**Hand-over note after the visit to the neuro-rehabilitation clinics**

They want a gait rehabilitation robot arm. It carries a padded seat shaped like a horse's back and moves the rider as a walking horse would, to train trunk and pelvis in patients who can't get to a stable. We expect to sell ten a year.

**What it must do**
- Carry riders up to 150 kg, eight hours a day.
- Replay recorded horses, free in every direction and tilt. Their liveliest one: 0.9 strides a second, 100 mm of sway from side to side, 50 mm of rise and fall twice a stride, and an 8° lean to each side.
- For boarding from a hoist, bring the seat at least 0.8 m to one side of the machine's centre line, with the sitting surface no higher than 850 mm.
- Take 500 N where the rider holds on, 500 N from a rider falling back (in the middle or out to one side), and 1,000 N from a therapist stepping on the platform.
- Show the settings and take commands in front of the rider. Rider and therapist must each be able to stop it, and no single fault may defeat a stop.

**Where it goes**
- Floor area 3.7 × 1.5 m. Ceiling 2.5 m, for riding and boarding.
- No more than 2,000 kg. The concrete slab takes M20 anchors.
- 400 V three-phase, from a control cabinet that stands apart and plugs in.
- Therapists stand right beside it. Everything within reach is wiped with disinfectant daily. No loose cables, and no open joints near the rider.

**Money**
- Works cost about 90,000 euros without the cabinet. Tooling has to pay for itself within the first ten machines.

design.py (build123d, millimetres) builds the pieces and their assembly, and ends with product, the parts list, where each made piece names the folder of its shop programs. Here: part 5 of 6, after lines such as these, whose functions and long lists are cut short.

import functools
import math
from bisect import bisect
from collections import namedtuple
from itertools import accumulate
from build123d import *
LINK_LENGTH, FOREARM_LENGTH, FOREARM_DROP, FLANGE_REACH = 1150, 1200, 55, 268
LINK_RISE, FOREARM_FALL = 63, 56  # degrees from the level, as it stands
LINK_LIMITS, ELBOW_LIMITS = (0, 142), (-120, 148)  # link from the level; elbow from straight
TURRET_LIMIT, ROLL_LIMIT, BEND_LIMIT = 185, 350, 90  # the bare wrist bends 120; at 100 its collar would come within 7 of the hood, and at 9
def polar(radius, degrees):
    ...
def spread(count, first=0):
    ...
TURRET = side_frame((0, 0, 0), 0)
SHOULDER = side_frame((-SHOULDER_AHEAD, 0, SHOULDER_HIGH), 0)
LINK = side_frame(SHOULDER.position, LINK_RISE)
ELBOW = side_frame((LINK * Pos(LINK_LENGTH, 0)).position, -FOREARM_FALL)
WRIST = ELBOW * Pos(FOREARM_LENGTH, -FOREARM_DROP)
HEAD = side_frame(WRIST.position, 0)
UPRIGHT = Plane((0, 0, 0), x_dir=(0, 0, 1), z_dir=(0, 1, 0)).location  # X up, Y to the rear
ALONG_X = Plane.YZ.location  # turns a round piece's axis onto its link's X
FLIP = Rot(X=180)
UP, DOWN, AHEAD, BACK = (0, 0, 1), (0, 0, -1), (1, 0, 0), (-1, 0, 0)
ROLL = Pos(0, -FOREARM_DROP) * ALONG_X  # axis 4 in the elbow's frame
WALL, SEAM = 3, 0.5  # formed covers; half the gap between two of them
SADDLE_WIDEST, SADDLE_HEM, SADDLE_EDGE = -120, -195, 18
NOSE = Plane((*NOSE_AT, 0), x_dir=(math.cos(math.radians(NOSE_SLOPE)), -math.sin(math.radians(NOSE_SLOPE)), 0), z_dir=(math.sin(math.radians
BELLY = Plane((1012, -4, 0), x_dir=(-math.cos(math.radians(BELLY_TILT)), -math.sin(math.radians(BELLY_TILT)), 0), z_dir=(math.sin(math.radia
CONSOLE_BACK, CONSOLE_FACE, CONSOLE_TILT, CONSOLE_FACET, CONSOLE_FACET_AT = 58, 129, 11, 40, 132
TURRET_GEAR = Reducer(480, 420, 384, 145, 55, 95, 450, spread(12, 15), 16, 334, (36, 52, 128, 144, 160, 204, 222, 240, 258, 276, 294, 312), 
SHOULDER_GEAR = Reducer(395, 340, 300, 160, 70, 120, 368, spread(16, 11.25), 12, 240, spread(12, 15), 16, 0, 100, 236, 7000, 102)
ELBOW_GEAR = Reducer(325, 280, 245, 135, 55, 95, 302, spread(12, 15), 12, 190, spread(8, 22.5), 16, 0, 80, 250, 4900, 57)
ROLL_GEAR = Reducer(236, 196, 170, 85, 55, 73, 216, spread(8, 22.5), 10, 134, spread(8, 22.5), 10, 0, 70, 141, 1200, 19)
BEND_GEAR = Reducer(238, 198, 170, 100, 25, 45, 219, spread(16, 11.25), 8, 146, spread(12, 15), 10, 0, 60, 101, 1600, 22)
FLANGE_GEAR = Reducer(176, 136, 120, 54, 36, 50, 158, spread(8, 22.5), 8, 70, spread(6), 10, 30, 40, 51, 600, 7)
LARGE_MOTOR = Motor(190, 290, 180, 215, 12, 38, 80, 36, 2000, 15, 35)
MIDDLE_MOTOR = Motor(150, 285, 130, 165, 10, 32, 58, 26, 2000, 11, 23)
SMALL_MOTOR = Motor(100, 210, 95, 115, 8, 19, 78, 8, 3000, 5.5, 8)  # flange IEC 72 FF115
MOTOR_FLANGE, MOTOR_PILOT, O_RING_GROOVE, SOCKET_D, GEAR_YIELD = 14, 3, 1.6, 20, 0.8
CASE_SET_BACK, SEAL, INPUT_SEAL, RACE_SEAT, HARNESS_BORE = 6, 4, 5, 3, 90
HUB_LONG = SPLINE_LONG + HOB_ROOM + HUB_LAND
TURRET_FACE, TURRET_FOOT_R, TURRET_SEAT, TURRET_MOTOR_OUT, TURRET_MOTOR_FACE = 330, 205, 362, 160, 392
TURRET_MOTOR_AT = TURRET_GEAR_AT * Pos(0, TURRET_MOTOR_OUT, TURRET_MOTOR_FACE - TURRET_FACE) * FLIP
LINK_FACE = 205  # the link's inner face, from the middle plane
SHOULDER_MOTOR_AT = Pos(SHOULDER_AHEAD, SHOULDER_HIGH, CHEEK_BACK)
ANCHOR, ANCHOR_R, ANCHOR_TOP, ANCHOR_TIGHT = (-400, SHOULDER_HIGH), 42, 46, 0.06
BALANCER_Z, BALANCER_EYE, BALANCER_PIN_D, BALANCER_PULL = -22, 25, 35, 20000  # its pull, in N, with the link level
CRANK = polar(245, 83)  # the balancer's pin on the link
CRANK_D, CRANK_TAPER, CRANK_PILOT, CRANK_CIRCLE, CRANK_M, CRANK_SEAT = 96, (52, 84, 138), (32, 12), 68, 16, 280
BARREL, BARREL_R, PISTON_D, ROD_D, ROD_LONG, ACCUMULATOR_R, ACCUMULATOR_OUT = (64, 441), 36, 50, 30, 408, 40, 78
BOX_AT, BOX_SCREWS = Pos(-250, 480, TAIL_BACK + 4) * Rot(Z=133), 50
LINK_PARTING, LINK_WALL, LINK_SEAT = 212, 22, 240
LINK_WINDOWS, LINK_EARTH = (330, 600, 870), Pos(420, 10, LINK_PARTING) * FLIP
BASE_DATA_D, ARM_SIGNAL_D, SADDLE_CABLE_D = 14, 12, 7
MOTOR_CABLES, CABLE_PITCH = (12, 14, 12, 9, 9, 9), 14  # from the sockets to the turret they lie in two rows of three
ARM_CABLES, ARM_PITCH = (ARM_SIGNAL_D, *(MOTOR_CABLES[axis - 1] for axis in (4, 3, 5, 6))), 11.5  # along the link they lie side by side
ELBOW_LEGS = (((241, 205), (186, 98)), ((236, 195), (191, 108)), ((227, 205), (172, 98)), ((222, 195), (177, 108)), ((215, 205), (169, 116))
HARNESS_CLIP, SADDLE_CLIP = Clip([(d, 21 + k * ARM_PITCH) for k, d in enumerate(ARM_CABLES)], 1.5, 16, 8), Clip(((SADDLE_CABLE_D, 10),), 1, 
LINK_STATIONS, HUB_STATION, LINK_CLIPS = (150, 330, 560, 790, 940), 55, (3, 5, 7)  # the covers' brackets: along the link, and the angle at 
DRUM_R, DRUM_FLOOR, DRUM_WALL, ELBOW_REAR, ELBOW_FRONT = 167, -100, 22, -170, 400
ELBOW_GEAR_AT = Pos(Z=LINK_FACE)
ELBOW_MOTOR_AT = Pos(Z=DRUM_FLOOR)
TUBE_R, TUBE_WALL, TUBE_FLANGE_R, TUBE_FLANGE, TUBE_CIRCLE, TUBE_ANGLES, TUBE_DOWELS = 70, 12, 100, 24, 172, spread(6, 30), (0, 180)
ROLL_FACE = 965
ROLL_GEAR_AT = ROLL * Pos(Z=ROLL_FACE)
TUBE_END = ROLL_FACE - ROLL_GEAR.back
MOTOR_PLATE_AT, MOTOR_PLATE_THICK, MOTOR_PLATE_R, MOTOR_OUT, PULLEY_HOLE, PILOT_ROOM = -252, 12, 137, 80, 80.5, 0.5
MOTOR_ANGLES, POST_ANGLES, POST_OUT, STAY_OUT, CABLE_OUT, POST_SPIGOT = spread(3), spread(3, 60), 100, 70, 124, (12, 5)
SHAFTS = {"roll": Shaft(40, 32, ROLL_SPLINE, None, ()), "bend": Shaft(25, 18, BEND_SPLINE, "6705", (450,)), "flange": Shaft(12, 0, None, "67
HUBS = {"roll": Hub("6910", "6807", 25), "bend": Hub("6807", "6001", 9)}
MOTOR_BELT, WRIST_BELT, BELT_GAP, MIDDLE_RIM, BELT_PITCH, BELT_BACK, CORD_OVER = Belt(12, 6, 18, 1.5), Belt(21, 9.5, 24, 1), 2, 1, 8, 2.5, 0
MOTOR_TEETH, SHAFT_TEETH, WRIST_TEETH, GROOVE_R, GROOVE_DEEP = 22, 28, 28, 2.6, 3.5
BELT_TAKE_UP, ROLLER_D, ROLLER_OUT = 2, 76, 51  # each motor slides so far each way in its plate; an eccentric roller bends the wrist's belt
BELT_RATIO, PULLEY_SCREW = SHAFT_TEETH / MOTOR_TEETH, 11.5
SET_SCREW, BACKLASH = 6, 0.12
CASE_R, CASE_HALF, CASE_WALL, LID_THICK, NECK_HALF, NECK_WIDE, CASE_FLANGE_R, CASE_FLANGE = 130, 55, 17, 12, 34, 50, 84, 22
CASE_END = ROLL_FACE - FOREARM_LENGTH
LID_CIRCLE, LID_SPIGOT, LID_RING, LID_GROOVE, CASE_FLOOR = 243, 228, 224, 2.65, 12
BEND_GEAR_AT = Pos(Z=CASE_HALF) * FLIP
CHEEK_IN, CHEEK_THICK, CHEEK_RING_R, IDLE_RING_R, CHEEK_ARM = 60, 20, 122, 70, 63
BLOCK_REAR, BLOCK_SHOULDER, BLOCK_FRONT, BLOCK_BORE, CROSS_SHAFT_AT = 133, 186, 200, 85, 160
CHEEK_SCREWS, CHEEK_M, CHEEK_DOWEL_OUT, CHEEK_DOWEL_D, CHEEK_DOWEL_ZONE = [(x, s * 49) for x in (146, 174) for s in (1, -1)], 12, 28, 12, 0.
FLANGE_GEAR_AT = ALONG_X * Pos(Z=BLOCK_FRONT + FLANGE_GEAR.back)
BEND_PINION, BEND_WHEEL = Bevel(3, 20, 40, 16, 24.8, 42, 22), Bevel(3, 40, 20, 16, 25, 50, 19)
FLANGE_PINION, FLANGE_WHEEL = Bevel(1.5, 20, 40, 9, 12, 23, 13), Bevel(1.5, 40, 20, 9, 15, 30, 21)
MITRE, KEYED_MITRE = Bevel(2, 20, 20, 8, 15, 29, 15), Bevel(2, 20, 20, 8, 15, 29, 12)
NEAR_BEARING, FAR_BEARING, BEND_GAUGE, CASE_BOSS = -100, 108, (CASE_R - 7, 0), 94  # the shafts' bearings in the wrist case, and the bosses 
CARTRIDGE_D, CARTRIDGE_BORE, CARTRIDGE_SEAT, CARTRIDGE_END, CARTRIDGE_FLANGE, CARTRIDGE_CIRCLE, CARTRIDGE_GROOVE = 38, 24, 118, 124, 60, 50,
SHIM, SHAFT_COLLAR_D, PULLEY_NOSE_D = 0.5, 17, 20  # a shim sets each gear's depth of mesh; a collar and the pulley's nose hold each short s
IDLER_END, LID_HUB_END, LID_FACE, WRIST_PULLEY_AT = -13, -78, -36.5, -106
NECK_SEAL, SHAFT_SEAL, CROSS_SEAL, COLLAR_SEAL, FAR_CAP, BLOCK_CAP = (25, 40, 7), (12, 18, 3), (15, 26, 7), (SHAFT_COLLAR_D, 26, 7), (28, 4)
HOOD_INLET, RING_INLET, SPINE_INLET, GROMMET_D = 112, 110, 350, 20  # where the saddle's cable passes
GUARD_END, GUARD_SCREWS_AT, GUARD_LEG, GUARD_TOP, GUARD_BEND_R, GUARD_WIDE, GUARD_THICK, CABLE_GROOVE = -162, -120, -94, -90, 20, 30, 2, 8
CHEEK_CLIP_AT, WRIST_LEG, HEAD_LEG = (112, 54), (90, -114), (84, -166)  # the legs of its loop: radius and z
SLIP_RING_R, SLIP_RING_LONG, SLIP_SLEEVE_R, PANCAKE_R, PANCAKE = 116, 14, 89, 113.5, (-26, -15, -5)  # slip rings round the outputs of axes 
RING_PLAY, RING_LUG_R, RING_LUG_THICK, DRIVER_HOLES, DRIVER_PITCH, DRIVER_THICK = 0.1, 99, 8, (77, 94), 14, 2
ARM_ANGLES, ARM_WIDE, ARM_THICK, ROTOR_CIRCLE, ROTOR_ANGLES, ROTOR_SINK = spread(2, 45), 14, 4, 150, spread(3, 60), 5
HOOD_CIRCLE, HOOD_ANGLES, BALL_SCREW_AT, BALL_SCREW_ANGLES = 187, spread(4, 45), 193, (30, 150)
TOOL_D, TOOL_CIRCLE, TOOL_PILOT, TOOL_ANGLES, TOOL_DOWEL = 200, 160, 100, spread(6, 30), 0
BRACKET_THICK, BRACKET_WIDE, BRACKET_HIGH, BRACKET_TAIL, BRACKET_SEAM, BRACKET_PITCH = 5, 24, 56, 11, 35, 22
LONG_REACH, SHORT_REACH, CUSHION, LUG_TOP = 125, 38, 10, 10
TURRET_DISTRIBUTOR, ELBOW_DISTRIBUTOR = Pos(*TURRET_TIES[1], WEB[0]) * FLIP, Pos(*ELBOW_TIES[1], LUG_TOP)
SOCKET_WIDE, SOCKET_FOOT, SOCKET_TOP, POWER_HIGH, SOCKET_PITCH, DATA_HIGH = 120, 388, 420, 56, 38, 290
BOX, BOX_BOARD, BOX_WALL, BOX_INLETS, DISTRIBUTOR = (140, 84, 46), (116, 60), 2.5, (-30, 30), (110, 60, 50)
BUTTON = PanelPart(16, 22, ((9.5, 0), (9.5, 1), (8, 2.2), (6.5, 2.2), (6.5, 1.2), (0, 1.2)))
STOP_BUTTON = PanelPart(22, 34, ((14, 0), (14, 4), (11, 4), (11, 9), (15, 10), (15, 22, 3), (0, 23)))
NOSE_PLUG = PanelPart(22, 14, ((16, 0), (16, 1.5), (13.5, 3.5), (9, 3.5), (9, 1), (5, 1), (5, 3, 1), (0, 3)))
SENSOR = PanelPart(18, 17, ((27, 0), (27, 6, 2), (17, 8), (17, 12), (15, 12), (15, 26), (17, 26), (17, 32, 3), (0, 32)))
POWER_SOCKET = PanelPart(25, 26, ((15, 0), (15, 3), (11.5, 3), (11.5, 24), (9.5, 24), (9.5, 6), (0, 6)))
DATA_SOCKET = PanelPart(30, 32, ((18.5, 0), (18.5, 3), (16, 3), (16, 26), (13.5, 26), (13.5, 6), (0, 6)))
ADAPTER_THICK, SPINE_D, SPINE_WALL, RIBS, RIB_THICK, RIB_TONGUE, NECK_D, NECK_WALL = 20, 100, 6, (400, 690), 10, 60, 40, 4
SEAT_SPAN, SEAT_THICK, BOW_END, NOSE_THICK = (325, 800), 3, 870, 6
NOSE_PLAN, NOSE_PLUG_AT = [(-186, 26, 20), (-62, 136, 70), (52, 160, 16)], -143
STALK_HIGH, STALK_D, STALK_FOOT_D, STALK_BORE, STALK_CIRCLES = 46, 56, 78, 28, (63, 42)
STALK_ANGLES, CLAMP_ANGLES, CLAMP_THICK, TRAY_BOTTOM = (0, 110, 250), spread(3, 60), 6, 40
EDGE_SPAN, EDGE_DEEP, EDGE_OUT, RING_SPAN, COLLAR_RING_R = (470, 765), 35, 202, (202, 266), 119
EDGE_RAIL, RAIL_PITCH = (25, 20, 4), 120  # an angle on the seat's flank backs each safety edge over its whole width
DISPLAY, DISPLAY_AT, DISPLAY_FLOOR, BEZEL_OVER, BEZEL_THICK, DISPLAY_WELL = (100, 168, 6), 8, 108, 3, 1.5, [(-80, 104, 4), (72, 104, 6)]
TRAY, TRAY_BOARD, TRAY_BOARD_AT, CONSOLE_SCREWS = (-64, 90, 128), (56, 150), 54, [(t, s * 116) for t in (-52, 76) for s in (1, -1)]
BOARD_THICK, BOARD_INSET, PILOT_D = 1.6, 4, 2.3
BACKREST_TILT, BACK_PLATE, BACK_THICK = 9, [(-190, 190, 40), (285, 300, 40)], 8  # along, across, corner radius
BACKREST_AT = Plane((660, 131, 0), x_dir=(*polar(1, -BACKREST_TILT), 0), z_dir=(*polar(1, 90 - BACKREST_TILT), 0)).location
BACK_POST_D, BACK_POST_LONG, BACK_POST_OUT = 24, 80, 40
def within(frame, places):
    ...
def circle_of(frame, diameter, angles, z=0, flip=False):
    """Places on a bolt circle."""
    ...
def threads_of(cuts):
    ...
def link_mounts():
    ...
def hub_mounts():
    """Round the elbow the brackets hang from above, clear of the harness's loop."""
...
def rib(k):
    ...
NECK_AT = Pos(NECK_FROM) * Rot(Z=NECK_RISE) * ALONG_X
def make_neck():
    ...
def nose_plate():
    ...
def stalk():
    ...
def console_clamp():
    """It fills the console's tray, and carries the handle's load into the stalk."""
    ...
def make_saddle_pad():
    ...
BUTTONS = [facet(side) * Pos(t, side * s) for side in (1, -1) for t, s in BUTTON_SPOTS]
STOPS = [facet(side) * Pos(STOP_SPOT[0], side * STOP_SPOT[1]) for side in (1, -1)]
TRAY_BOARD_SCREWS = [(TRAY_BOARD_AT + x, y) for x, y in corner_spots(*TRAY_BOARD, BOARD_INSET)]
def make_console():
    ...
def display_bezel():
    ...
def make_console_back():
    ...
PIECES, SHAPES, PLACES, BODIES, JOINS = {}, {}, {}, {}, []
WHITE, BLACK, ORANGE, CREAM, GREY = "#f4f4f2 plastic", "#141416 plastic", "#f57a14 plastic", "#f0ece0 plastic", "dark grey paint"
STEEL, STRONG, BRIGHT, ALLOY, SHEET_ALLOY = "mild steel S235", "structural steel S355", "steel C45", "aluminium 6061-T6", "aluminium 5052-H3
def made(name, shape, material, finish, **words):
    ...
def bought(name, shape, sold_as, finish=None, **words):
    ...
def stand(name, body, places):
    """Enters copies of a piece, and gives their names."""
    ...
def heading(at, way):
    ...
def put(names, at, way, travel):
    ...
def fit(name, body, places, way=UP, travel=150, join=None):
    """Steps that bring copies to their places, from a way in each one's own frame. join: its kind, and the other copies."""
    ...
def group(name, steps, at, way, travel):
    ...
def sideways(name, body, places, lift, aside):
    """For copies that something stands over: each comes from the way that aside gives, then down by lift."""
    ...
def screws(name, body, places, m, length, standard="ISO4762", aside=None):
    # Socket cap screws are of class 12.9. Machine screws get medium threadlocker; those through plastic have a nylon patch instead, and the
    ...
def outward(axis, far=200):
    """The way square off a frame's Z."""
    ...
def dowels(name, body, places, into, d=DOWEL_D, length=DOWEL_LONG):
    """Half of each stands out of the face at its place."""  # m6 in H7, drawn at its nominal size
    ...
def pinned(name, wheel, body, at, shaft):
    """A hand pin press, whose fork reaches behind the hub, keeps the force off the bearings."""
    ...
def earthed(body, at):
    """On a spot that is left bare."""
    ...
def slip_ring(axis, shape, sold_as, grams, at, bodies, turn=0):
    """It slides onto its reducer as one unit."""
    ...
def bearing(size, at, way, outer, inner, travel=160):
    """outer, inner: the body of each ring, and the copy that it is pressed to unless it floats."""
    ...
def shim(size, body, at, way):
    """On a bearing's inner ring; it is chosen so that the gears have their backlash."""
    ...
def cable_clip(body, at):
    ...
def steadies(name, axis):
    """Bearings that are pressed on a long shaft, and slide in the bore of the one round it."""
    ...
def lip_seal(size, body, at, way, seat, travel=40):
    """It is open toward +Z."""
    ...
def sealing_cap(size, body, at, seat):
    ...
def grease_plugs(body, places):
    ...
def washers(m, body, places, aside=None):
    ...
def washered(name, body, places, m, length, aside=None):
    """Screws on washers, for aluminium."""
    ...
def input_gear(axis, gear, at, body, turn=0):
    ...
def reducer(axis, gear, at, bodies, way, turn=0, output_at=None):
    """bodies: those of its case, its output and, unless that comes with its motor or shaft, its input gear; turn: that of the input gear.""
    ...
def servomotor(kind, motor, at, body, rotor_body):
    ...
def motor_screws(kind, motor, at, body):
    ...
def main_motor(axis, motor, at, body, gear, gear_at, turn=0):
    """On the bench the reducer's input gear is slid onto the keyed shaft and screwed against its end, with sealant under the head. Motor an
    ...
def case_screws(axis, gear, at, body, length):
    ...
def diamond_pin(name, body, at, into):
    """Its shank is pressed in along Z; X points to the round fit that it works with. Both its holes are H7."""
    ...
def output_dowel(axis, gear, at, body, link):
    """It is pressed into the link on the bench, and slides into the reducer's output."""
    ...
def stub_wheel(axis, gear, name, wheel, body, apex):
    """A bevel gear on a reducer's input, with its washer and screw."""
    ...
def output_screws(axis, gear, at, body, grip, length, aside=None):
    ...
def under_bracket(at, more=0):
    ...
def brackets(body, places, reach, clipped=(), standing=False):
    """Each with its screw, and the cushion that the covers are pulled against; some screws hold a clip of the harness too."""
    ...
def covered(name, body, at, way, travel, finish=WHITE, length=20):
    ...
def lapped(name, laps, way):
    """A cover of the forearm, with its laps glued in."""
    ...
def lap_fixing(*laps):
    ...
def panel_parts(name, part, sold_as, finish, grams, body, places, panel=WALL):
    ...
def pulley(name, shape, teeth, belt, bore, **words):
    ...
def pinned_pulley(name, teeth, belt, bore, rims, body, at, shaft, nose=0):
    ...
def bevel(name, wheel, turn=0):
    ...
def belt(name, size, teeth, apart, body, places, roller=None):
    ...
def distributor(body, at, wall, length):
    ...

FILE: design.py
def link_steps():
    anchor, crank = TURRET * Pos(*ANCHOR), LINK * Pos(*CRANK)
    along = (crank.position - anchor.position).normalized()
    eyes = [Plane((at * Pos(Z=BALANCER_Z)).position, x_dir=along, z_dir=(0, 1, 0)).location for at in (anchor, crank)]
    sold_as = f"hydropneumatic balancer cylinder {PISTON_D}/{ROD_D}, 13 to {BALANCER_PULL // 1000} kN pull, stroke 340, with 1.15 l nitrogen accumulator and spherical plain bearings"
    balancer = [*stand(bought("Balancer barrel", make_balancer_barrel(), sold_as, "black paint", material="steel", grams=13000), "balancer barrel", eyes[:1]),
                *stand(bought("Balancer rod", make_balancer_rod(), sold_as, "chrome", material="steel", grams=2800), "balancer rod", eyes[1:])]
    link = [*fit(made("Link arm", make_link_arm(), "ductile iron", GREY), "link", LINK),
            *output_dowel("Shoulder", SHOULDER_GEAR, LINK * Pos(Z=LINK_FACE), "link", "Link arm-1"), *output_dowel("Elbow", ELBOW_GEAR, LINK * Pos(LINK_LENGTH, 0, LINK_FACE), "link", "Link arm-1"),
            *fit(made("Crank pin", lathed(crank_pin()), "alloy steel 42CrMo4", "blackened steel"), "link", crank, DOWN),
            *screws("Crank screw", "link", circle_of(crank, CRANK_CIRCLE, spread(6), CRANK_SEAT), CRANK_M, 100), *brackets("link", within(LINK, link_mounts()), LONG_REACH, LINK_CLIPS), *earthed("link", LINK * LINK_EARTH),
            *brackets("link", within(LINK, hub_mounts()), SHORT_REACH), *covered("Link cover inner", "link", LINK, DOWN, 400), *covered("Link cover ring", "link", LINK, DOWN, 200)]
    washer = made("Pin washer", plate(pin_washer()), STEEL, "zinc steel")
    return [*group("link arm", link, LINK, UP, 500),
            *output_screws("Shoulder", SHOULDER_GEAR, LINK * Pos(Z=LINK_FACE), "link", LINK_SEAT - LINK_FACE, 60), *put(balancer, TURRET, DOWN, 400),
            *(step for body, at in (("turret", anchor), ("link", crank)) for step in fit(washer, body, at * Pos(Z=PIN_END) * FLIP) + screws("Pin screw", body, [at * Pos(Z=PIN_END - 6) * FLIP], 12, 25))]

def wrist_steps():
    """Built on the bench: the wrist case with the reducers of axes 4 and 5, the three shafts, first the middle one, then the outer and last the inner, and the tube over them."""
    # Faces between a gear room and its reducers get flange sealant. The wrist case holds 1.1 l of semi-fluid gear grease, NLGI 00, and the head block 0.1 l.
    roll_at, bend_at, axis, apex = ELBOW * ROLL_GEAR_AT, WRIST * BEND_GEAR_AT, ELBOW * ROLL, ELBOW * WRIST_AXIS
    along = lambda z: axis * Pos(Z=z)
    shaft = lambda name: fit(made(f"{name.title()} shaft", make_long_shaft(name), BRIGHT, "steel"), f"{name} shaft", axis, DOWN, 1150)
    bend = [*reducer("Bend", BEND_GEAR, HEAD * BEND_GEAR_AT, ("head", "wrist", "bend input"), UP, FOREARM_FALL, bend_at),
            *fit(made("Driven cheek", plate(cheek(True)), STEEL, "black paint"), "head", HEAD * Pos(Z=CHEEK_IN), DOWN),
            *screws("Bend case screw", "head", circle_of(HEAD * BEND_GEAR_AT, BEND_GEAR.case_circle, BEND_GEAR.case_angles, -BEND_GEAR.back, True), BEND_GEAR.case_m, 35)]
    bend_shaft = [*shaft("bend"), *lip_seal(SHAFT_SEAL, "bend shaft", along(PINION_HUB + HUB_LONG - SHAFT_SEAL[2]), UP, "Bend shaft-1"),
                  *bearing("6005", along(NECK_BEARING), UP, ("wrist", "Wrist case-1"), ("bend shaft", "Bend shaft-1")),
                  *fit(made("Pinion spacer", lathed(pinion_spacer()), BRIGHT, "steel"), "bend shaft", axis)]
    sleeve = [*fit(made("Neck sleeve", lathed(neck_sleeve()), ALLOY, "aluminium"), "wrist", axis, join=("press", "Wrist case-1")), *lip_seal(NECK_SEAL, "wrist", along(NECK_BEARING - NECK_SEAL[2] - 1), UP, "Neck sleeve-1")]
    roll = [*reducer("Roll", ROLL_GEAR, roll_at, ("forearm", "wrist"), UP),
            *fit(made("Wrist hood", make_wrist_hood(), "PA12", BLACK), "forearm", axis), *slip_ring("Roll", make_roll_ring, "through-bore slip ring", (600, 200), roll_at, ("forearm", "wrist"), -90),
            *screws("Slip ring screw", "forearm", circle_of(roll_at, HOOD_CIRCLE, HOOD_ANGLES, WALL - CASE_SET_BACK + SLIP_RING_LONG), 4, 25, "ISO7380")]
    roll_shaft = shaft("roll") + put(input_gear("Roll", ROLL_GEAR, roll_at, "roll shaft"), axis, UP, 2 * HUB_LONG)  # pressed together on the bench, they slide into the reducer as one
    JOINS.append(["Roll shaft-1", "Roll reducer input gear-1", "press"])
    far, pinion_at, seats_6001 = ELBOW * ROLL * Pos(Z=FOREARM_LENGTH), apex * Rot(Y=180), (("wrist", "Pinion cartridge-1"), ("flange shaft", "Flange shaft-1"))
    cartridge = [*fit(made("Pinion cartridge", lathed(pinion_cartridge()), BRIGHT, "steel"), "wrist", far),
                 *fit(bought("Cartridge O-ring", make_o_ring(CARTRIDGE_D - 4, 2), f"ORING {CARTRIDGE_D - 4}x2"), "wrist", far * Pos(Z=CARTRIDGE_GROOVE + LID_GROOVE / 2), DOWN, 70)]
    clip = bought("Circlip", make_circlip(), "circlip DIN 471 12 x 1", "blackened steel", material="spring steel", flexible=True)
    return [*fit(made("Wrist case", make_wrist_case(), "ductile iron", "black paint"), "wrist", WRIST),
            *output_dowel("Bend", BEND_GEAR, bend_at, "wrist", "Wrist case-1"), *output_dowel("Roll", ROLL_GEAR, roll_at, "wrist", "Wrist case-1"),
            *group("bend reducer", bend, WRIST, UP, 200), *output_screws("Bend", BEND_GEAR, bend_at, "wrist", CASE_FLOOR, 25),
            *stub_wheel("Bend", BEND_GEAR, "Bend wheel", BEND_WHEEL, "bend input", WRIST),
            *fit(bevel("Bend pinion", BEND_PINION), "bend shaft", apex, (0, 1, 0), join=("press", "Bend shaft-1")),
            *group("bend shaft", bend_shaft, axis, DOWN, 220), *group("neck sleeve", sleeve, axis, DOWN, 1320),
            *group("roll reducer", roll, axis, DOWN, 1300), *output_screws("Roll", ROLL_GEAR, roll_at, "wrist", CASE_FLANGE, 35, lambda at: Vector(heading(axis, (0, 0, 180))) + outward(axis)(at)),
            *fit(made("Ring driver", plate(ring_driver()), "stainless steel 304", "stainless steel"), "wrist", roll_at * Pos(Z=CASE_FLANGE), travel=30),
            *screws("Small screw", "wrist", [roll_at * at * Pos(Z=DRIVER_THICK) for out in DRIVER_HOLES for at in driver_screws(out)], 4, 8, "ISO7380"),
            *steadies("bend", axis), *group("roll shaft", roll_shaft, axis, DOWN, 1200),
            *fit(made("Forearm tube", make_forearm_tube(), "aluminium A356", GREY), "forearm", ELBOW, BACK, 1150),
            *washered("Roll case screw", "forearm", circle_of(axis, ROLL_GEAR.case_circle, ROLL_GEAR.case_angles, TUBE_END - TUBE_FLANGE, True), ROLL_GEAR.case_m, 40, outward(axis)),
            *fit(bevel("Flange pinion", FLANGE_PINION), "flange shaft", pinion_at, (0, 1, 0)), *group("flange shaft", shaft("flange") + steadies("flange", axis), axis, DOWN, 1600),
            *pinned("Flange pinion", FLANGE_PINION, "flange shaft", pinion_at, "Flange shaft-1"), *shim("6001", "flange shaft", far * Pos(Z=PINION_BEARING - SHIM), UP),
            *bearing("6001", far * Pos(Z=PINION_BEARING), UP, *seats_6001), *group("pinion cartridge", cartridge, far, UP, 100),
            *screws("Cartridge screw", "wrist", circle_of(far, CARTRIDGE_CIRCLE, spread(4, 45), CARTRIDGE_END), 5, 16, "ISO7380"),
            *bearing("6001", far * Pos(Z=FAR_BEARING), UP, *seats_6001), *fit(clip, "flange shaft", along(FAR_CLIP), travel=20, join=("snap", "Flange shaft-1")),
            *sealing_cap(FAR_CAP, "wrist", far * Pos(Z=CARTRIDGE_END) * FLIP, "Pinion cartridge-1")]


def pulley_steps():
    """From the rear: each splined pulley runs in a bearing in the piece before it, which is pressed onto its hub on the bench.
    As the aluminium tube grows, the roll shaft, which is held here, slides in its reducer's spur gears. The other two are held at the wrist, and their outer rings float here."""
    axis, steps, seat = ELBOW * ROLL, [], ("forearm", "Elbow housing-1")
    for (name, hub), z, bearing_at in zip(HUBS.items(), PULLEYS_AT, (ELBOW_REAR, PULLEYS_AT[0])):
        body, title = f"{name} shaft", f"{name.title()} pulley"
        bench = fit(pulley(title, make_hub_pulley(name), SHAFT_TEETH, MOTOR_BELT, "with involute spline, module {} x {} teeth".format(*SHAFTS[name].spline)), body, axis * Pos(Z=z), DOWN, join=("press", f"{name.title()} shaft-1"))
        bench += bearing(hub.runs_in, axis * Pos(Z=bearing_at), UP, seat, (body, title + "-1"))
        steps += group(title.lower(), bench, axis, DOWN, 150)
        seat = (body,)
    return [*steps, *bearing(HUBS["bend"].holds, axis * Pos(Z=PULLEYS_AT[1]), DOWN, seat, ("flange shaft", "Flange shaft-1")),
            *pinned_pulley("Flange pulley", SHAFT_TEETH, MOTOR_BELT, SHAFTS["flange"].d, True, "flange shaft", axis * Pos(Z=PULLEYS_AT[2]), "Flange shaft-1")]


def wrist_motor_steps():
    """The belts are hung on first. Each motor then puts its pulley through the plate into its belt, and is drawn outward and bolted."""
    axis, front = ELBOW * ROLL, MOTOR_PLATE_AT + MOTOR_PLATE_THICK
    pack = [*fit(made("Motor plate", plate(motor_plate()), ALLOY, "aluminium"), "forearm", axis * Pos(Z=MOTOR_PLATE_AT)), *fit(made("Cap stay", bar(cap_stay()), ALLOY, "aluminium"), "forearm", within(ELBOW, STAYS)),
            *screws("Stay screw", "forearm", circle_of(axis, 2 * STAY_OUT, POST_ANGLES, front), 5, 20)]
    steps = [*belt("Motor belt", MOTOR_BELT, (SHAFT_TEETH, MOTOR_TEETH), MOTOR_OUT, "forearm", [axis * Rot(Z=a) * Pos(Z=z) for a, z in zip(MOTOR_ANGLES, PULLEYS_AT)]),
             *fit(made("Motor post", lathed(motor_post()), ALLOY, "aluminium"), "forearm", circle_of(axis, 2 * POST_OUT, POST_ANGLES, front), DOWN, 60), *group("motor plate", pack, axis, DOWN, 60),
             *washered("Motor plate screw", "forearm", circle_of(axis, 2 * POST_OUT, POST_ANGLES, MOTOR_PLATE_AT, True), 8, 100)]
    wheel = pulley("Motor pulley", make_motor_pulley(), MOTOR_TEETH, MOTOR_BELT, f"{SMALL_MOTOR.shaft} with keyway", threads=threads_of(motor_pulley_screw()))
    nut = bought("Wrist motor nut", make_nut(8, 13, 6.8), "ISO4032 M8")
    for name, motor_at, z in zip(SHAFTS, within(ELBOW, MOTORS_AT), PULLEYS_AT):
        at, body, nuts = motor_at * Pos(Z=z - MOTOR_PLATE_AT), f"{name} rotor", circle_of(motor_at, SMALL_MOTOR.circle, spread(4, 45), MOTOR_PLATE_THICK)
        motor = [*servomotor("Wrist motor", SMALL_MOTOR, motor_at, "forearm", body), *fit(wheel, body, at),
                 *screws("Set screw 12", body, [at * Pos(0, SMALL_MOTOR.shaft / 2 + 12, PULLEY_SCREW) * Rot(X=-90)], SET_SCREW, 12, "ISO4026")]
        steps += group(f"{name} motor", motor, axis, DOWN, 300) + motor_screws("Wrist motor", SMALL_MOTOR, motor_at, "forearm")
        steps += washers(8, "forearm", nuts, outward(axis, 260)) + sideways(nut, "forearm", [at * Pos(Z=WASHERS[8][2]) for at in nuts], 14, outward(axis, 260))
    return steps


def head_steps():
    """The drive of axis 6 crosses axis 5 in the left dome."""
    gear_at, cross, along, wide = HEAD * FLANGE_GEAR_AT, HEAD * Pos(CROSS_SHAFT_AT), HEAD * ALONG_X, BEARINGS["6002"][2]
    idler_seats, cross_seats = (("wrist", "Wrist lid-1"), ("idler", "Idler shaft-1")), (("head", "Head block-1"), ("cross shaft", "Cross shaft-1"))
    lid = [*fit(made("Wrist lid", lathed(wrist_lid()), ALLOY, "black anodised aluminium"), "wrist", WRIST),
           *fit(bought("Lid O-ring", make_o_ring(LID_RING, 2), f"ORING {LID_RING}x2"), "wrist", WRIST * Pos(Z=LID_SEAT + 1.5 + LID_GROOVE / 2), travel=20),
           *grease_plugs("wrist", within(WRIST, LID_PLUGS)), *fit(made("Idler shaft", lathed(idler_shaft()), BRIGHT, "steel"), "idler", WRIST, DOWN), *bearing("6002", WRIST * Pos(Z=LID_HUB_END), DOWN, *idler_seats),
           *lip_seal(COLLAR_SEAL, "wrist", WRIST * Pos(Z=LID_FACE - wide - COLLAR_SEAL[2] - 1), UP, "Wrist lid-1", 50), *bearing("6002", WRIST * Pos(Z=LID_FACE - wide), UP, *idler_seats),
           *shim("6002", "idler", WRIST * Pos(Z=LID_FACE), UP), *fit(bevel("Flange wheel", FLANGE_WHEEL, 0.5), "idler", WRIST * FLIP, DOWN),
           *pinned("Flange wheel", FLANGE_WHEEL, "idler", WRIST * FLIP, "Idler shaft-1")]
    mitre_at = cross * FLIP * Rot(Z=90)
    flange = [*reducer("Flange", FLANGE_GEAR, gear_at, ("head", "saddle", "flange input"), UP), *stub_wheel("Flange", FLANGE_GEAR, "Input mitre", KEYED_MITRE, "flange input", cross * ALONG_X)]
    block = [*fit(made("Head block", lathed(head_block()), BRIGHT, "black paint"), "head", along),
             *fit(bevel("Cross mitre", MITRE), "cross shaft", mitre_at, (0, 1, 0)), *fit(made("Cross shaft", lathed(cross_shaft()), BRIGHT, "steel"), "cross shaft", cross, DOWN, 200),
             *(step for size, side in ((COLLAR_SEAL, Pos()), (CROSS_SEAL, FLIP)) for step in lip_seal(size, "head", cross * side * Pos(Z=wide + 1 - CHEEK_IN), DOWN, "Head block-1", 70)),
             *bearing("6002", cross * Pos(Z=-CHEEK_IN), DOWN, *cross_seats), *bearing("6002", cross * Pos(Z=CHEEK_IN - wide), UP, ("head",), cross_seats[1]),
             *pinned("Cross mitre", MITRE, "cross shaft", mitre_at, "Cross shaft-1"), *group("flange reducer", flange, along, UP, 100), *case_screws("Flange", FLANGE_GEAR, gear_at, "head", 25),
             *sealing_cap(BLOCK_CAP, "head", along * Pos(Z=BLOCK_REAR), "Head block-1"), *grease_plugs("head", within(HEAD, BLOCK_PLUGS)),
             *dowels("Cheek dowel", "head", [HEAD * side * Pos(Z=CHEEK_IN) * at for side in (Pos(), FLIP) for at in CHEEK_DOWELS], "Head block-1", CHEEK_DOWEL_D, 32)]
    outer, halves = CHEEK_IN + CHEEK_THICK, [HEAD, HEAD * FLIP]
    back = WRIST_PULLEY_AT + WRIST_BELT.pulley
    pulleys = [*pinned_pulley("Wrist pulley", WRIST_TEETH, WRIST_BELT, 15, True, "idler", WRIST * Pos(Z=WRIST_PULLEY_AT), "Idler shaft-1", LID_HUB_END - back),
               *pinned_pulley("Cross pulley", WRIST_TEETH, WRIST_BELT, 15, False, "cross shaft", cross * Pos(Z=WRIST_PULLEY_AT), "Cross shaft-1", -CHEEK_IN - back)]
    guard = [*fit(made("Cable guard", strip(cable_guard()), "stainless steel 304", "stainless steel"), "wrist", WRIST * FLIP), *cable_clip("wrist", WRIST * GUARD_CLIP),
             *fit(bought("Clip nut", make_nut(4, 7, 3.2, 5), "ISO10511 M4"), "wrist", WRIST * GUARD_CLIP * Pos(Z=-GUARD_THICK) * FLIP, travel=15)]
    roller_at, roller_long = HEAD * Pos(Z=-outer) * ROLLER_AT, -WRIST_PULLEY_AT - outer - 1
    roller = bought("Tension roller", make_roller(roller_long), f"eccentric tension roller {ROLLER_D} mm", "steel", material="steel")
    return [*group("wrist lid", lid, WRIST, DOWN, 120), *screws("Lid screw", "wrist", within(WRIST, LID_SCREWS), 6, 16),
            *group("cable guard", guard, WRIST, DOWN, 60), *screws("Hood screw", "wrist", within(WRIST, GUARD_SCREWS), 4, 10, "ISO7380"),
            *group("head block", block, HEAD, DOWN, 250), *screws("Cheek screw", "head", [HEAD * Pos(Z=outer) * at for at in CHEEK_BOLTS], CHEEK_M, 40),
            *fit(made("Idle cheek", plate(cheek(False)), STEEL, "black paint"), "head", HEAD * Pos(Z=-outer), DOWN), *screws("Cheek screw", "head", [HEAD * Pos(Z=-outer) * at * FLIP for at in CHEEK_BOLTS], CHEEK_M, 40),
            *bearing("6010", WRIST * Pos(Z=LID_HUB_END), DOWN, ("head", "Idle cheek-1"), ("wrist", "Wrist lid-1")),
            *pulleys, *belt("Wrist belt", WRIST_BELT, (WRIST_TEETH, WRIST_TEETH), CROSS_SHAFT_AT, "head", [HEAD * Pos(Z=WRIST_PULLEY_AT)], ROLLER_OUT),
            *fit(roller, "head", roller_at, travel=30), *screws("Roller screw", "head", [roller_at * Pos(Z=roller_long)], 8, 35), *cable_clip("head", HEAD * Pos(Z=-outer) * CHEEK_CLIP),
            *slip_ring("Flange", make_flange_ring, "flat slip ring with two torque arms", (450, 450), gear_at, ("head", "saddle")), *screws("Hood screw", "head", [gear_at * at * Pos(Z=ARM_THICK) for at in ARM_SCREWS], 4, 10, "ISO7380"),
            *fit(made("Wrist cover", make_wrist_cover(), "PA12", BLACK), "head", halves, travel=200), *screws("Hood screw", "head", [half * at * Pos(Z=4) for half in halves for at in BALL_SCREWS], 4, 10, "ISO7380")]


def forearm_steps():
    gear_at, flange, hub = ELBOW * ELBOW_GEAR_AT, ELBOW * ROLL * Pos(Z=ELBOW_FRONT), LINK * Pos(LINK_LENGTH, 0, LINK_FACE)
    forearm = [*fit(made("Elbow housing", make_elbow_housing(), "ductile iron", GREY), "forearm", ELBOW),
               *reducer("Elbow", ELBOW_GEAR, gear_at, ("forearm", "link"), UP, output_at=hub), *case_screws("Elbow", ELBOW_GEAR, gear_at, "forearm", 60),
               *main_motor("Elbow", MIDDLE_MOTOR, ELBOW * ELBOW_MOTOR_AT, "forearm", ELBOW_GEAR, gear_at), *dowels("Tube dowel", "forearm", circle_of(flange, TUBE_CIRCLE, TUBE_DOWELS[:1]), "Elbow housing-1", length=24),
               *diamond_pin("Tube diamond pin", "forearm", circle_of(flange, TUBE_CIRCLE, TUBE_DOWELS[1:], flip=True), "Elbow housing-1"),
               *group("wrist", wrist_steps(), ELBOW, AHEAD, 680), *washered("Tube screw", "forearm", circle_of(flange, TUBE_CIRCLE, TUBE_ANGLES, TUBE_FLANGE), 12, 45, outward(flange)),
               *pulley_steps(), *wrist_motor_steps(), *head_steps(), *distributor("forearm", ELBOW * ELBOW_DISTRIBUTOR, LUG_TOP + BRACKET_SEAM - 4, 60),
               *brackets("forearm", within(ELBOW, sum(forearm_mounts(), [])), SHORT_REACH)]
    for name, laps in (("Forearm cover right", ["Seam lap"]), ("Forearm cover rear", ["Cap lap right", "Top lap"])):
        forearm += group(name.lower(), lapped(name, laps, DOWN), ELBOW, UP, 400) + screws("Cover screw", "forearm", within(ELBOW, cover_screws(name)), 5, 20, "ISO7380")
    return [*group("forearm", forearm + lap_fixing("Seam lap"), ELBOW, DOWN, 500), *output_screws("Elbow", ELBOW_GEAR, hub, "link", LINK_SEAT - LINK_FACE, 60)]


def cover_steps():
    """A shell that rings a joint stays on it; the shell opposite comes off for service."""
    # The backrest and the sensor hoods sit on self-adhesive hook-and-loop tape, and pull off to free what is under them
    left = [*lapped("Forearm cover left", ["Cap lap left"], UP), *fit(made("Side cap", make_side_cap(), "PA12", BLACK), "forearm", ELBOW, DOWN, 300),
            *screws("Side cap screw", "forearm", within(ELBOW, side_cap_screws()), 4.2, 13, "TAPPING")]
    return [*covered("Turret cover right", "turret", UPRIGHT, UP, 600), *covered("Turret cover left", "turret", UPRIGHT, DOWN, 500), *covered("Link cover outer", "link", LINK, UP, 300),
            *group("left forearm cover", left, ELBOW, DOWN, 500), *screws("Cover screw", "forearm", within(ELBOW, cover_screws("Forearm cover left")), 5, 20, "ISO7380"),
            *covered("Rear cap", "forearm", ELBOW, BACK, 250, BLACK, 10), *lap_fixing("Top lap", "Cap lap right", "Cap lap left"),
            *fit(made("Backrest post", bar(back_post()), ALLOY, "aluminium"), "forearm", within(ELBOW, back_posts(-BACK_POST_LONG))),
            *fit(made("Backrest plate", plate(backrest_plate()), SHEET_ALLOY, "aluminium"), "forearm", ELBOW * BACKREST_AT), *washered("Backrest screw", "forearm", within(ELBOW, back_posts(BACK_THICK)), 8, 110),
            *fit(made("Backrest", make_backrest(), "foam", CREAM), "forearm", ELBOW, (0, 1, 0), 250, ("glue", "Backrest plate-1")),
            *({"put": step["put"], "path": [[0, 0, 4], [120 * v for v in step["from"]]]}
              for step in fit(made("Sensor hood", make_sensor_hood(), "PA12", WHITE), "frame", SENSORS, AHEAD, join=("glue", "Plinth right-1", "Plinth left-1")))]


def console_steps():
    at, glass = HEAD * NOSE, bought("Display", make_display(), "colour display 7 inch, 5 V 2 W, serial", "#20262c plastic", material="glass", grams=180)
    top = [*fit(made("Console", make_console(), "PA12", BLACK), "saddle", at), *fit(glass, "saddle", at * Pos(DISPLAY_AT, 0, DISPLAY_FLOOR), join=("glue", "Console-1")),
           *fit(made("Display bezel", plate(display_bezel()), "stainless steel 304", "stainless steel"), "saddle", at * Pos(DISPLAY_AT, 0, DISPLAY_FLOOR + DISPLAY[2]), join=("glue", "Display-1")),
           *panel_parts("Button", BUTTON, "push button 16 mm, one closing contact", "stainless steel", 14, "saddle", within(at, BUTTONS)),
           *panel_parts("Stop button", STOP_BUTTON, "emergency stop button 22 mm, two opening contacts", "#d01c1c plastic", 40, "saddle", within(at, STOPS))]
    return [*fit(made("Stalk", lathed(stalk()), "stainless steel 304", "stainless steel"), "saddle", at), *fit(made("Console back", make_console_back(), "PA12", BLACK), "saddle", at),
            *fit(made("Console clamp", plate(console_clamp()), ALLOY, "aluminium"), "saddle", at * Pos(Z=STALK_HIGH)),
            *screws("Console screw", "saddle", circle_of(at, STALK_CIRCLES[1], CLAMP_ANGLES, STALK_HIGH + CLAMP_THICK), 6, 16),
            *fit("Grommet", "saddle", at * Pos(Z=STALK_HIGH + CLAMP_THICK), travel=20, join=("press", "Console clamp-1")),
            *fit(made("Console board", plate(board(TRAY_BOARD)), "FR4", "green"), "saddle", at * Pos(TRAY_BOARD_AT, 0, CONSOLE_BACK)),
            *screws("Board screw", "saddle", [at * Pos(x, y, CONSOLE_BACK + BOARD_THICK) for x, y in TRAY_BOARD_SCREWS], 2.9, 9.5, "TAPPING"),
            *group("console top", top, at, UP, 100), *screws("Handle screw", "saddle", [at * Pos(x, y, TRAY_BOTTOM) * FLIP for x, y in CONSOLE_SCREWS], 5.5, 32, "TAPPING")]

def saddle_steps():
    along, gear_at, nose, painted = HEAD * ALONG_X, HEAD * FLANGE_GEAR_AT, HEAD * NOSE, (STEEL, "silver paint")
    frame = [*fit(made("Saddle adapter", lathed(saddle_adapter()), *painted), "saddle", along), *fit(made("Spine", bar(spine()), *painted), "saddle", along, join=("weld", "Saddle adapter-1")),  # fillet welds
             *fit(made("Rear rib", plate(rib(0)), *painted), "saddle", HEAD * rib_at(0), travel=320, join=("weld", "Spine-1")), *fit(made("Front rib", plate(rib(1)), *painted), "saddle", HEAD * rib_at(1), join=("weld", "Spine-1")),
             *fit(made("Neck", make_neck(), *painted), "saddle", HEAD * NECK_AT, join=("weld", "Front rib-1")), *fit(made("Nose plate", plate(nose_plate()), *painted), "saddle", nose * Pos(Z=-NOSE_THICK), join=("weld", "Neck-1"))]
    plug = panel_parts("Nose plug", NOSE_PLUG, "stainless blanking plug 22 mm", "stainless steel", 30, "saddle", [nose * Pos(NOSE_PLUG_AT)], NOSE_THICK)
    grommet = bought("Grommet", make_grommet(), f"cable grommet for a {GROMMET_D} mm hole", "black rubber", material="rubber")
    edge = bought("Safety edge", make_safety_edge(), "rubber safety edge, two opening contact chains, 24 V", "black rubber", material="rubber", grams=120)
    seat = [*fit(made("Seat shell", strip(seat_shell()), SHEET_ALLOY, "aluminium"), "saddle", HEAD * SEAT_AT), *fit(made("Edge rail", make_edge_rail(), ALLOY, "black anodised aluminium"), "saddle", within(HEAD, RAILS), travel=30),
            *screws("Rail screw", "saddle", [HEAD * rail * at for rail in RAILS for at in rail_screws(SEAT_THICK)], 5, 8, "ISO7380")]
    tool = [*fit(made("Tool flange", lathed(tool_flange()), BRIGHT, "blackened steel"), "saddle", along), *output_dowel("Flange", FLANGE_GEAR, gear_at, "saddle", "Tool flange-1"),
            *dowels("Tool dowel", "saddle", circle_of(along, TOOL_CIRCLE, [TOOL_DOWEL], FLANGE_REACH), "Tool flange-1")]
    return [*group("pinned flange", tool, along, UP, 150),
            *output_screws("Flange", FLANGE_GEAR, gear_at, "saddle", FLANGE_REACH - TOOL_RECESS - TOOL_BACK, 25), *screws("Rotor screw", "saddle", within(along, ROTOR_SCREWS), 4, 20),
            *fit(made("Collar ring", make_collar_ring(), "PA12", BLACK), "saddle", along), *screws("Hood screw", "saddle", [along * at * Pos(Z=4) for at in RING_SCREWS], 4, 10, "ISO7380"),
            *group("saddle frame", frame + plug + fit(grommet, "saddle", [along * GROMMET_AT, nose], travel=20, join=("press", "Spine-1", "Nose plate-1")), along, UP, 100),
            *screws("Saddle screw", "saddle", circle_of(along, TOOL_CIRCLE, TOOL_ANGLES, SPINE_START), 12, 35, aside=outward(along, 300)),
            *group("seat", seat, HEAD * SEAT_AT, UP, 350), *screws("Seat screw", "saddle", within(HEAD * SEAT_AT, seat_screws()), 6, 12, "ISO7380"),
            *fit(made("Saddle pad", make_saddle_pad(), "foam", ORANGE), "saddle", HEAD, (0, 1, 0), 330, ("glue", "Seat shell-1")),
            *group("console", console_steps(), nose, UP, 100), *screws("Stalk screw", "saddle", circle_of(nose, STALK_CIRCLES[0], STALK_ANGLES, -NOSE_THICK, True), 6, 14, aside=lambda at: (0, at.position.Y / 2, -300)),
            *fit("Cushion", "saddle", within(HEAD, belly_mounts()), travel=20, join=("glue", "Rear rib-1", "Front rib-1")), *covered("Belly", "saddle", HEAD * BELLY, UP, 220, BLACK),
            *fit(edge, "saddle", [HEAD * Pos(EDGE_SPAN[0], SADDLE_HEM - EDGE_RAIL[2], s * EDGE_OUT) for s in (1, -1)], (0, -1, 0), 40, ("glue", "Edge rail-1", "Edge rail-2"))]


# ---------------------------------------------------------------- cables
def run(body, frame, *points):
    """Points in a frame: (x, y, z), and after them the cable's heading where that is set."""
    return [(body, (frame * Pos(*p[:3])).position, Vector(heading(frame, p[3:])) if p[3:] else None) for p in points]


def plugged(body, at):
    return run(body, at, (0, 0, 0, *DOWN))


def coil(body, frame, radius, z, angles):
    way = math.copysign(90, angles[-1] - angles[0])
    return run(body, frame, *((*polar(radius, a), z, *polar(1, a + way), 0) for a in angles))


def hairpin(body, frame, angle, way, start, end):
    """A half turn, from a leg (radius, z) that reaches an angle to another that leaves it. way: 1 if the first runs counterclockwise."""
    def spot(turned_by):
        (along, out), bend = polar(1, turned_by), math.dist(start, end) / 2
        radius, z = (a + (b - a) * (1 - along) / 2 for a, b in zip(start, end))
        return Vector(*polar(radius, angle + way * math.degrees(bend * out / radius)), z)

    return run(body, frame, *((*spot(a), *(spot(a + 1) - spot(a - 1))) for a in (45, 90, 135)))


def cable(d, *runs):
    stops = [stop for part in runs for stop in part]
    ways = [(b[1] - a[1]).normalized() for a, b in zip(stops, stops[1:])]
    return {"d": d, "finish": "black rubber", "through": [[body, list(point), list((way or before + after).normalized())] for (body, point, way), before, after in zip(stops, ways[:1] + ways, ways + ways[-1:])]}


def shoulder_loop(radius):
    """Two hairpins: one stands on the turret, the other rolls between turret and link."""
    low, middle, high = ((radius, z) for z in (-72, 52, 176))
    return [*coil("turret", SHOULDER, *low, (-65, -35, -3)), *hairpin("turret", SHOULDER, -3, 1, low, middle), *coil("turret", SHOULDER, *middle, (-3, -35, LINK_RISE - 125)),
            *hairpin("link", LINK, -125, -1, middle, high), *coil("link", LINK, *high, (-125, -97, -69))]


def elbow_loop(link_leg, forearm_leg):
    """A hairpin between two legs (radius, z), which rolls round the elbow's hub."""
    turn = 252 + LINK_RISE + FOREARM_FALL
    return [*coil("link", LINK * Pos(LINK_LENGTH), *link_leg, (234, 252)), *hairpin("forearm", ELBOW, turn, 1, link_leg, forearm_leg), *coil("forearm", ELBOW, *forearm_leg, range(turn, 210, -30))]


def lane(aside, *points):
    """Points (x, y, z, course in degrees) on the middle of a row of cables, moved so far to the left."""
    return [tuple(Vector(x, y, z) + polar(aside, course + 90)) for x, y, z, course in points]


def arm_cable(k):
    """From the turret's distributor to the elbow's. Beside the others, it rolls in a loop round the shoulder's hub, and in another round the elbow's."""
    aside, end, link = (k - len(ARM_CABLES) // 2) * ARM_PITCH, DISTRIBUTOR[0] / 2, functools.partial(run, "link", LINK)
    (_, high), (radius, low) = ELBOW_LEGS[k]
    clips = [run("link", LINK * under_bracket(link_mounts()[n]), (*in_clip(HARNESS_CLIP, k), 0, -1, 0)) for n in LINK_CLIPS]
    return cable(ARM_CABLES[k], run("turret", TURRET * TURRET_DISTRIBUTOR, (end, -aside, 36, *AHEAD)), run("turret", TURRET, *lane(aside, (330, 440, -71, 8))), shoulder_loop(246 - aside),
                 link(*lane(aside, (174, -168, 180, 48), (230, -101, 190, 44))), *clips, link(*lane(aside, (893, -28, 190, -35), (964, -123, high - 22, -55))), elbow_loop(*ELBOW_LEGS[k]),
                 run("forearm", ELBOW, (-radius, 0, low + 9, 0, 1, 0), *lane(-aside, (-124, 154, low - 24, 45))), run("forearm", ELBOW * ELBOW_DISTRIBUTOR, (-end, -aside, 38, *AHEAD)))


def cables():
    here, box, nose = Pos(), TURRET * BOX_AT, HEAD * NOSE
    plugs, flange_ring, end = CONSOLE_BACK + 10, [TOOL_BACK + z for z in PANCAKE], DISTRIBUTOR[0] / 2
    lug_end = lambda body, at: run(body, at, (20, 0, 2.5, *BACK))
    frame, turret, forearm, link, wrist, head, saddle = (functools.partial(run, *pair) for pair in (("frame", here), ("turret", TURRET), ("forearm", ELBOW), ("link", LINK), ("wrist", WRIST), ("head", HEAD), ("saddle", HEAD)))
    socket = lambda part, x=0, y=0, way=DOWN, k=0: run("frame", SOCKETS[part][k], (x, y, -part.deep, *way))
    inlet = lambda k, way: run("turret", box, *((BOX_INLETS[k], y, BOX[2] - BASE_DATA_D / 2 - 0.5, 0, way, 0) for y in (-46, -38)[::way]))
    bundle = lambda k, aside, name, *way: cable(3, run("turret", box, (BOX_INLETS[k] + aside, -38, BOX[2] - BASE_DATA_D / 2 - 0.5, 0, 1, 0), *way, (BOX_PLUGS[name][0] + 16, BOX_PLUGS[name][1], BOX_BOARD_AT + BOARD_THICK + 7, *DOWN)))
    lower, upper = functools.partial(run, "turret", TURRET * TURRET_DISTRIBUTOR), functools.partial(run, "forearm", ELBOW * ELBOW_DISTRIBUTOR)
    wrist_motors = [plugged("forearm", ELBOW * at * motor_socket(SMALL_MOTOR)) for at in MOTORS_AT]
    plate_holes = [run("forearm", ELBOW * ROLL * Rot(Z=a), (CABLE_OUT, 0, MOTOR_PLATE_AT + 12, *DOWN), (CABLE_OUT, 0, MOTOR_PLATE_AT - 4, *DOWN)) for a in POST_ANGLES]
    looms = [cable(2.5, run("saddle", at, (0, 0, -part.deep, *DOWN)), run("saddle", nose, (t, math.copysign(y, at.position.Y), 78), (plug, math.copysign(far, at.position.Y), plugs, *DOWN)))
             for part, places, t, y, plug, far in ((BUTTON, within(nose, BUTTONS), 44, 92, TRAY_BOARD_AT, 68), (STOP_BUTTON, within(nose, STOPS), 0, 90, TRAY_BOARD_AT - 22, 54)) for at in places]
    spine_way = lambda z: saddle((SPINE_INLET - 8, -80, z), (SPINE_INLET, -47, z, 0, 1, 0), (SPINE_INLET + 50, 0, z, *AHEAD), (RIBS[1], -1, z)) + run("saddle", HEAD * NECK_AT, (0, z, 60, *UP), (0, z, 235, *UP)) + run("saddle", nose, (0, z, 5, *UP), (0, z, 54, *UP))
    groove = GUARD_THICK + SADDLE_CABLE_D / 2 - CASE_HALF
    bend = GUARD_BEND_R + SADDLE_CABLE_D / 2
    round_guard = [(GUARD_LEG - GUARD_BEND_R + bend * x, 0, groove + bend * (z - 1), z, 0, -x) for x, z in (polar(1, a) for a in (90, 60, 30))]
    return [
        # Axis 1 twists these seven by 185 degrees over 0.6 m; like the arm's, they are robot cables, made for 360 degrees a metre.
        *(cable(d, socket(POWER_SOCKET, k=k), frame((408, (u - 14) * 0.6, (POWER_HIGH + k * SOCKET_PITCH + 74 + v) / 2), (335, u - 14, 74 + v, *BACK), (130, u - 16, 74 + v, *BACK), (12 + v, u - 18, 195, *UP)),
                turret((-12 - v, 350, u - 22, 0, 1, 0), (10 - v, 420 + v, u - 34)), lower((-end, -12 - v, 28 - u, *AHEAD)))
          for k, d in enumerate(MOTOR_CABLES) for u, v in [((k % 3 - 1) * CABLE_PITCH, (k // 3 - 0.5) * CABLE_PITCH)]),
        cable(BASE_DATA_D, socket(DATA_SOCKET), frame((400, 16, 232, -1, 1, -8), (388, 24, 152, -1, 0, -8), (330, 24, 95, *BACK), (129, 23, 93), (15, 22, 195, *UP)), turret((-15, 350, 24, 0, 1, 0), (-35, 428, 41), (-117, 504, 65)), inlet(0, 1)),
        cable(BASE_DATA_D, inlet(1, -1), turret((-150, 561, 75), (-58, 499, 92), (-3, 433, 55), (29, 413, 5), (65, 410, -29)), lower((-end, 18, 12, *AHEAD))),
        cable(12, lower((-30, 0, DISTRIBUTOR[2], *UP)), turret((152, 487, -150), (142, 610, -162)), plugged("turret", TURRET * TURRET_MOTOR_AT * motor_socket(MIDDLE_MOTOR))),
        cable(14, lower((30, 0, DISTRIBUTOR[2], *UP)), turret((188, 486, -184), (167, 631, -288)), plugged("turret", TURRET * SHOULDER_MOTOR_AT * Rot(Z=180) * motor_socket(LARGE_MOTOR))),
        *map(arm_cable, range(len(ARM_CABLES))),
        cable(5, socket(POWER_SOCKET, 9, 4, k=1), frame((424, 25, 88), (406, 39, 46)), lug_end("frame", MAIN_EARTH)),
        cable(5, lower((end, 23, 24, *AHEAD)), turret((330, 408, -66)), shoulder_loop(279), link((198, -190, 182), (250, -128, 202), (275, -70, 205), (370, -44, 206), (462, -29, 204), (465, -3, 202)), lug_end("link", LINK * LINK_EARTH)),
        cable(12, upper((end, -14, 14, *AHEAD)), forearm((134, 180, -10), (124, 148, -90), (93, 51, -142), (96, 1, -217), (124, -2, -313)), plugged("forearm", ELBOW * ELBOW_MOTOR_AT * motor_socket(MIDDLE_MOTOR))),
        cable(9, upper((-end, -18, 14, *BACK)), forearm((-109, 157, 35), (-170, 76, 80)), plate_holes[0], forearm((-393, 20, 104)), wrist_motors[0]),
        cable(9, upper((-end, 18, 14, *BACK)), forearm((-131, 180, 46), (-202, 70, 112), (-189, -87, 116), (-178, -161, 48)), plate_holes[1], forearm((-393, -185, 12)), wrist_motors[1]),
        cable(9, upper((-end, 0, 14, *BACK)), forearm((-121, 178, 18), (-174, 126, -29), (-183, 45, -90)), plate_holes[2], forearm((-393, -2, -118)), wrist_motors[2]),
        cable(7, upper((end, 16, 14, *AHEAD)), forearm((200, 165, 45), (420, 70, 60), (540, 46, 72), (770, 32, 72), (850, 62, 38), (905, 70, 4), (ROLL_FACE - CASE_SET_BACK + WALL, HOOD_INLET - FOREARM_DROP, 0, *AHEAD))),
        # Between the two slip rings the saddle's cable lies in the lid's groove, and rolls in a loop under the left dome, between a clip on the guard and one on the cheek.
        cable(SADDLE_CABLE_D, wrist((CASE_END + CASE_FLANGE, 0, -93, *AHEAD), (-197, 0, -86.5, 1, 0, 1), (-190, 0, -71, 1, 0, 16), (-183, 0, -56, 1, 0, 1), (GUARD_END - 5, 0, groove, *AHEAD), *round_guard),
              run("wrist", WRIST * GUARD_CLIP, (*in_clip(SADDLE_CLIP), 0, -1, 0)), wrist((-89.3, 0, GUARD_TOP, *DOWN), (-89, -7, -107, 0, -1, -1)), coil("wrist", WRIST, *WRIST_LEG, (196, 240, 286)), hairpin("head", HEAD, 286 - FOREARM_FALL, 1, WRIST_LEG, HEAD_LEG),
              coil("head", HEAD, *HEAD_LEG, (286 - FOREARM_FALL, 190, 150, 110)), head((36, 78, -136)), run("head", HEAD * Pos(Z=-CHEEK_IN - CHEEK_THICK) * CHEEK_CLIP, (*in_clip(SADDLE_CLIP), 0, -1, 0)),
              head((150, 68, -82), (190, 74, -75), (flange_ring[0], 74, -74, *AHEAD))),
        cable(SADDLE_CABLE_D, saddle((flange_ring[2], -RING_INLET, 0, *AHEAD), (300, -RING_INLET, 0, *AHEAD)), spine_way(0), run("saddle", nose, (0, 0, 70, *UP), (16, 0, 86, *AHEAD), (TRAY_BOARD_AT - 22, 0, plugs, *DOWN))),
        *(cable(3, saddle((EDGE_SPAN[0], SADDLE_HEM - 16, s * EDGE_OUT, *BACK)), run("saddle", HEAD * at, (0, 0, 4, *DOWN), (0, 0, -8, *DOWN)), saddle((385, -145, s * 125)), spine_way(5.5 * s), run("saddle", nose, (14, -14 * s, 80), (TRAY_BOARD_AT - 22, -26 * s, plugs, *DOWN))) for at, s in zip(belly_inlets(), (1, -1))),
        cable(4, run("saddle", nose, (DISPLAY_AT + 20, 0, DISPLAY_FLOOR - 7, *DOWN), (52, 0, 84, 3, 0, -1), (TRAY_BOARD_AT + 22, 0, plugs, *DOWN))), *looms,
        *(cable(5, run("frame", at, (0, 0, -SENSOR.deep, *DOWN)), frame((-390, s * 405, 120, *DOWN), (-300, s * 450, 24, *AHEAD), (0, s * 450, 24, *AHEAD), (150, s * 440, 80), (330, s * 300, 160), (405, s * 90, 275)), socket(DATA_SOCKET, 10 * s, 4, UP)) for at, s in zip(SENSORS, (1, -1))),
        # Inside the junction box each data cable parts into three bundles, one to a plug.
        bundle(0, -4, "Cabinet", (-34, -1, 42)), bundle(0, 0, "Servo drives"), bundle(0, 4, "Safety unit", (-10, -17, 43)),
        bundle(1, 4, "Console", (11, -6, 38), (-26, 0, 40)), bundle(1, 0, "First channels", (7, -14, 42), (-22, -20, 39)), bundle(1, -4, "Second channels", (24, -28, 34))]


# ---------------------------------------------------------------- joints, gearing and drives
def hinge(name, on, moves, at, limits=None):
    return {"name": name, "type": "hinge", "on": on, "moves": moves, "at": list(at.position), "axis": heading(at, UP), **({"range": list(limits)} if limits else {})}


def joints():
    # Each axis has the arm's own range. Covers, saddle and floor narrow them where they combine, and the controller keeps the arm clear
    anchor, axis, bend = TURRET * Pos(*ANCHOR, BALANCER_Z), ELBOW * ROLL, LINK_RISE + FOREARM_FALL
    rod = (LINK * Pos(*CRANK, BALANCER_Z)).position - anchor.position
    travel = [BARREL[0] + 8 + ROD_LONG - rod.length, BARREL[1] - 28 + ROD_LONG - rod.length]
    return [hinge("turret", "frame", "turret", Pos(Z=TURRET_FACE), (-TURRET_LIMIT, TURRET_LIMIT)),
            hinge("shoulder", "turret", "link", LINK * Pos(Z=LINK_FACE), [a - LINK_RISE for a in LINK_LIMITS]),
            hinge("elbow", "link", "forearm", ELBOW * ELBOW_GEAR_AT, [bend - a for a in reversed(ELBOW_LIMITS)]),
            hinge("roll", "forearm", "wrist", ELBOW * ROLL_GEAR_AT, (-ROLL_LIMIT, ROLL_LIMIT)),
            hinge("bend", "wrist", "head", WRIST, (-BEND_LIMIT - FOREARM_FALL, BEND_LIMIT - FOREARM_FALL)),
            hinge("flange", "head", "saddle", HEAD * FLANGE_GEAR_AT, (-ROLL_LIMIT, ROLL_LIMIT)),
            hinge("balancer", "turret", "balancer barrel", anchor),
            {"name": "balancer stroke", "type": "slide", "on": "balancer barrel", "moves": "balancer rod", "at": list(anchor.position), "axis": list(rod.normalized()), "range": travel},
            hinge("turret rotor", "turret", "turret rotor", TURRET * TURRET_MOTOR_AT), hinge("shoulder rotor", "turret", "shoulder rotor", TURRET * SHOULDER_MOTOR_AT),
            hinge("elbow rotor", "forearm", "elbow rotor", ELBOW * ELBOW_MOTOR_AT),
            *(hinge(f"{name} rotor", "forearm", f"{name} rotor", ELBOW * at) for name, at in zip(SHAFTS, MOTORS_AT)),
            hinge("roll shaft", "forearm", "roll shaft", axis), hinge("bend shaft", "wrist", "bend shaft", WRIST * ALONG_X), hinge("flange shaft", "wrist", "flange shaft", WRIST * ALONG_X),
            hinge("bend input", "wrist", "bend input", WRIST), hinge("idler", "wrist", "idler", WRIST), hinge("cross shaft", "head", "cross shaft", HEAD * Pos(CROSS_SHAFT_AT)),
            hinge("flange input", "head", "flange input", HEAD * FLANGE_GEAR_AT)]


def couples():
    units = (("turret rotor", "turret", TURRET_GEAR, "output"), ("shoulder rotor", "shoulder", SHOULDER_GEAR, "output"), ("elbow rotor", "elbow", ELBOW_GEAR, "case"),
             ("roll shaft", "roll", ROLL_GEAR, "output"), ("bend input", "bend", BEND_GEAR, "case"), ("flange input", "flange", FLANGE_GEAR, "output"))
    pair = lambda follows, drive, between, **words: {"follows": follows, "drive": drive, "between": between, **words}
    return [*(pair(rotor, joint, [f"{joint.title()} reducer input gear-1", f"{joint.title()} reducer {part}-1"], ratio=gear.ratio, unit=True) for rotor, joint, gear, part in units),
            pair("bend shaft", "bend input", ["Bend pinion-1", "Bend wheel-1"], ratio=BEND_WHEEL.teeth / BEND_PINION.teeth),
            pair("cross shaft", "flange input", ["Cross mitre-1", "Input mitre-1"], ratio=1), pair("idler", "cross shaft", ["Wrist pulley-1", "Cross pulley-1"], belt="Wrist belt-1"),
            pair("flange shaft", "idler", ["Flange pinion-1", "Flange wheel-1"], ratio=FLANGE_WHEEL.teeth / FLANGE_PINION.teeth),
            *(pair(f"{name} rotor", f"{name} shaft", [f"Motor pulley-{k}", f"{name.title()} pulley-1"], belt=f"Motor belt-{k}") for k, name in enumerate(SHAFTS, 1))]


def drives():
    """Each gives its motor's rated torque through its gearing, or what its reducer bears if that is less, up to the motor's rated speed."""
    # At full reach the arm and its rider ask 10.9 kN m of the shoulder: the balancer gives 20 kN x 0.22 m = 4.4, the drive 6.5.
    axes = (("turret", "Turret motor", 1, MIDDLE_MOTOR, TURRET_GEAR, 1), ("shoulder", "Shoulder motor", 1, LARGE_MOTOR, SHOULDER_GEAR, 1), ("elbow", "Elbow motor", 1, MIDDLE_MOTOR, ELBOW_GEAR, 1),
            ("roll", "Wrist motor", 1, SMALL_MOTOR, ROLL_GEAR, BELT_RATIO), ("bend", "Wrist motor", 2, SMALL_MOTOR, BEND_GEAR, 2 * BELT_RATIO), ("flange", "Wrist motor", 3, SMALL_MOTOR, FLANGE_GEAR, 2 * BELT_RATIO))
    rated = lambda motor, gear, first: round(min(gear.rated, motor.torque * first * gear.ratio * GEAR_YIELD))
    return [{"joint": joint, "by": [f"{name} stator-{k}", f"{name} rotor-{k}"], "rated": rated(motor, gear, first), "peak": round(2.5 * rated(motor, gear, first)), "speed": math.floor(6 * motor.rpm / first / gear.ratio), "brake": True,
             **({"with": "roll"} if k > 1 else {})} for joint, name, k, motor, gear, first in axes]


def tolerances():
    """Both dowels of a cheek carry the torque of axis 5, so both are round, and each pair of holes is reamed to a close position in one set-up."""
    close = lambda frames: {"features": [{"at": list((frame * at).position), "d": CHEEK_DOWEL_D, "size": "H7", "position": CHEEK_DOWEL_ZONE} for frame in frames for at in CHEEK_DOWELS]}
    in_cheek = close([Pos(Z=CHEEK_THICK / 2)])
    return {"Driven cheek": in_cheek, "Idle cheek": in_cheek, "Head block": close([ALONG_X.inverse() * Pos(Z=s * (CHEEK_IN - CHEEK_DOWEL_D / 2)) for s in (1, -1)])}


def balancer_loads():
    anchor, crank = ((at * Pos(Z=BALANCER_Z)).position for at in (TURRET * Pos(*ANCHOR), LINK * Pos(*CRANK)))
    return [{"on": pin, "newtons": BALANCER_PULL, "way": list((to - at).normalized()), "at": list(at)} for pin, at, to in (("Anchor pin-1", anchor, crank), ("Crank pin-1", crank, anchor))]
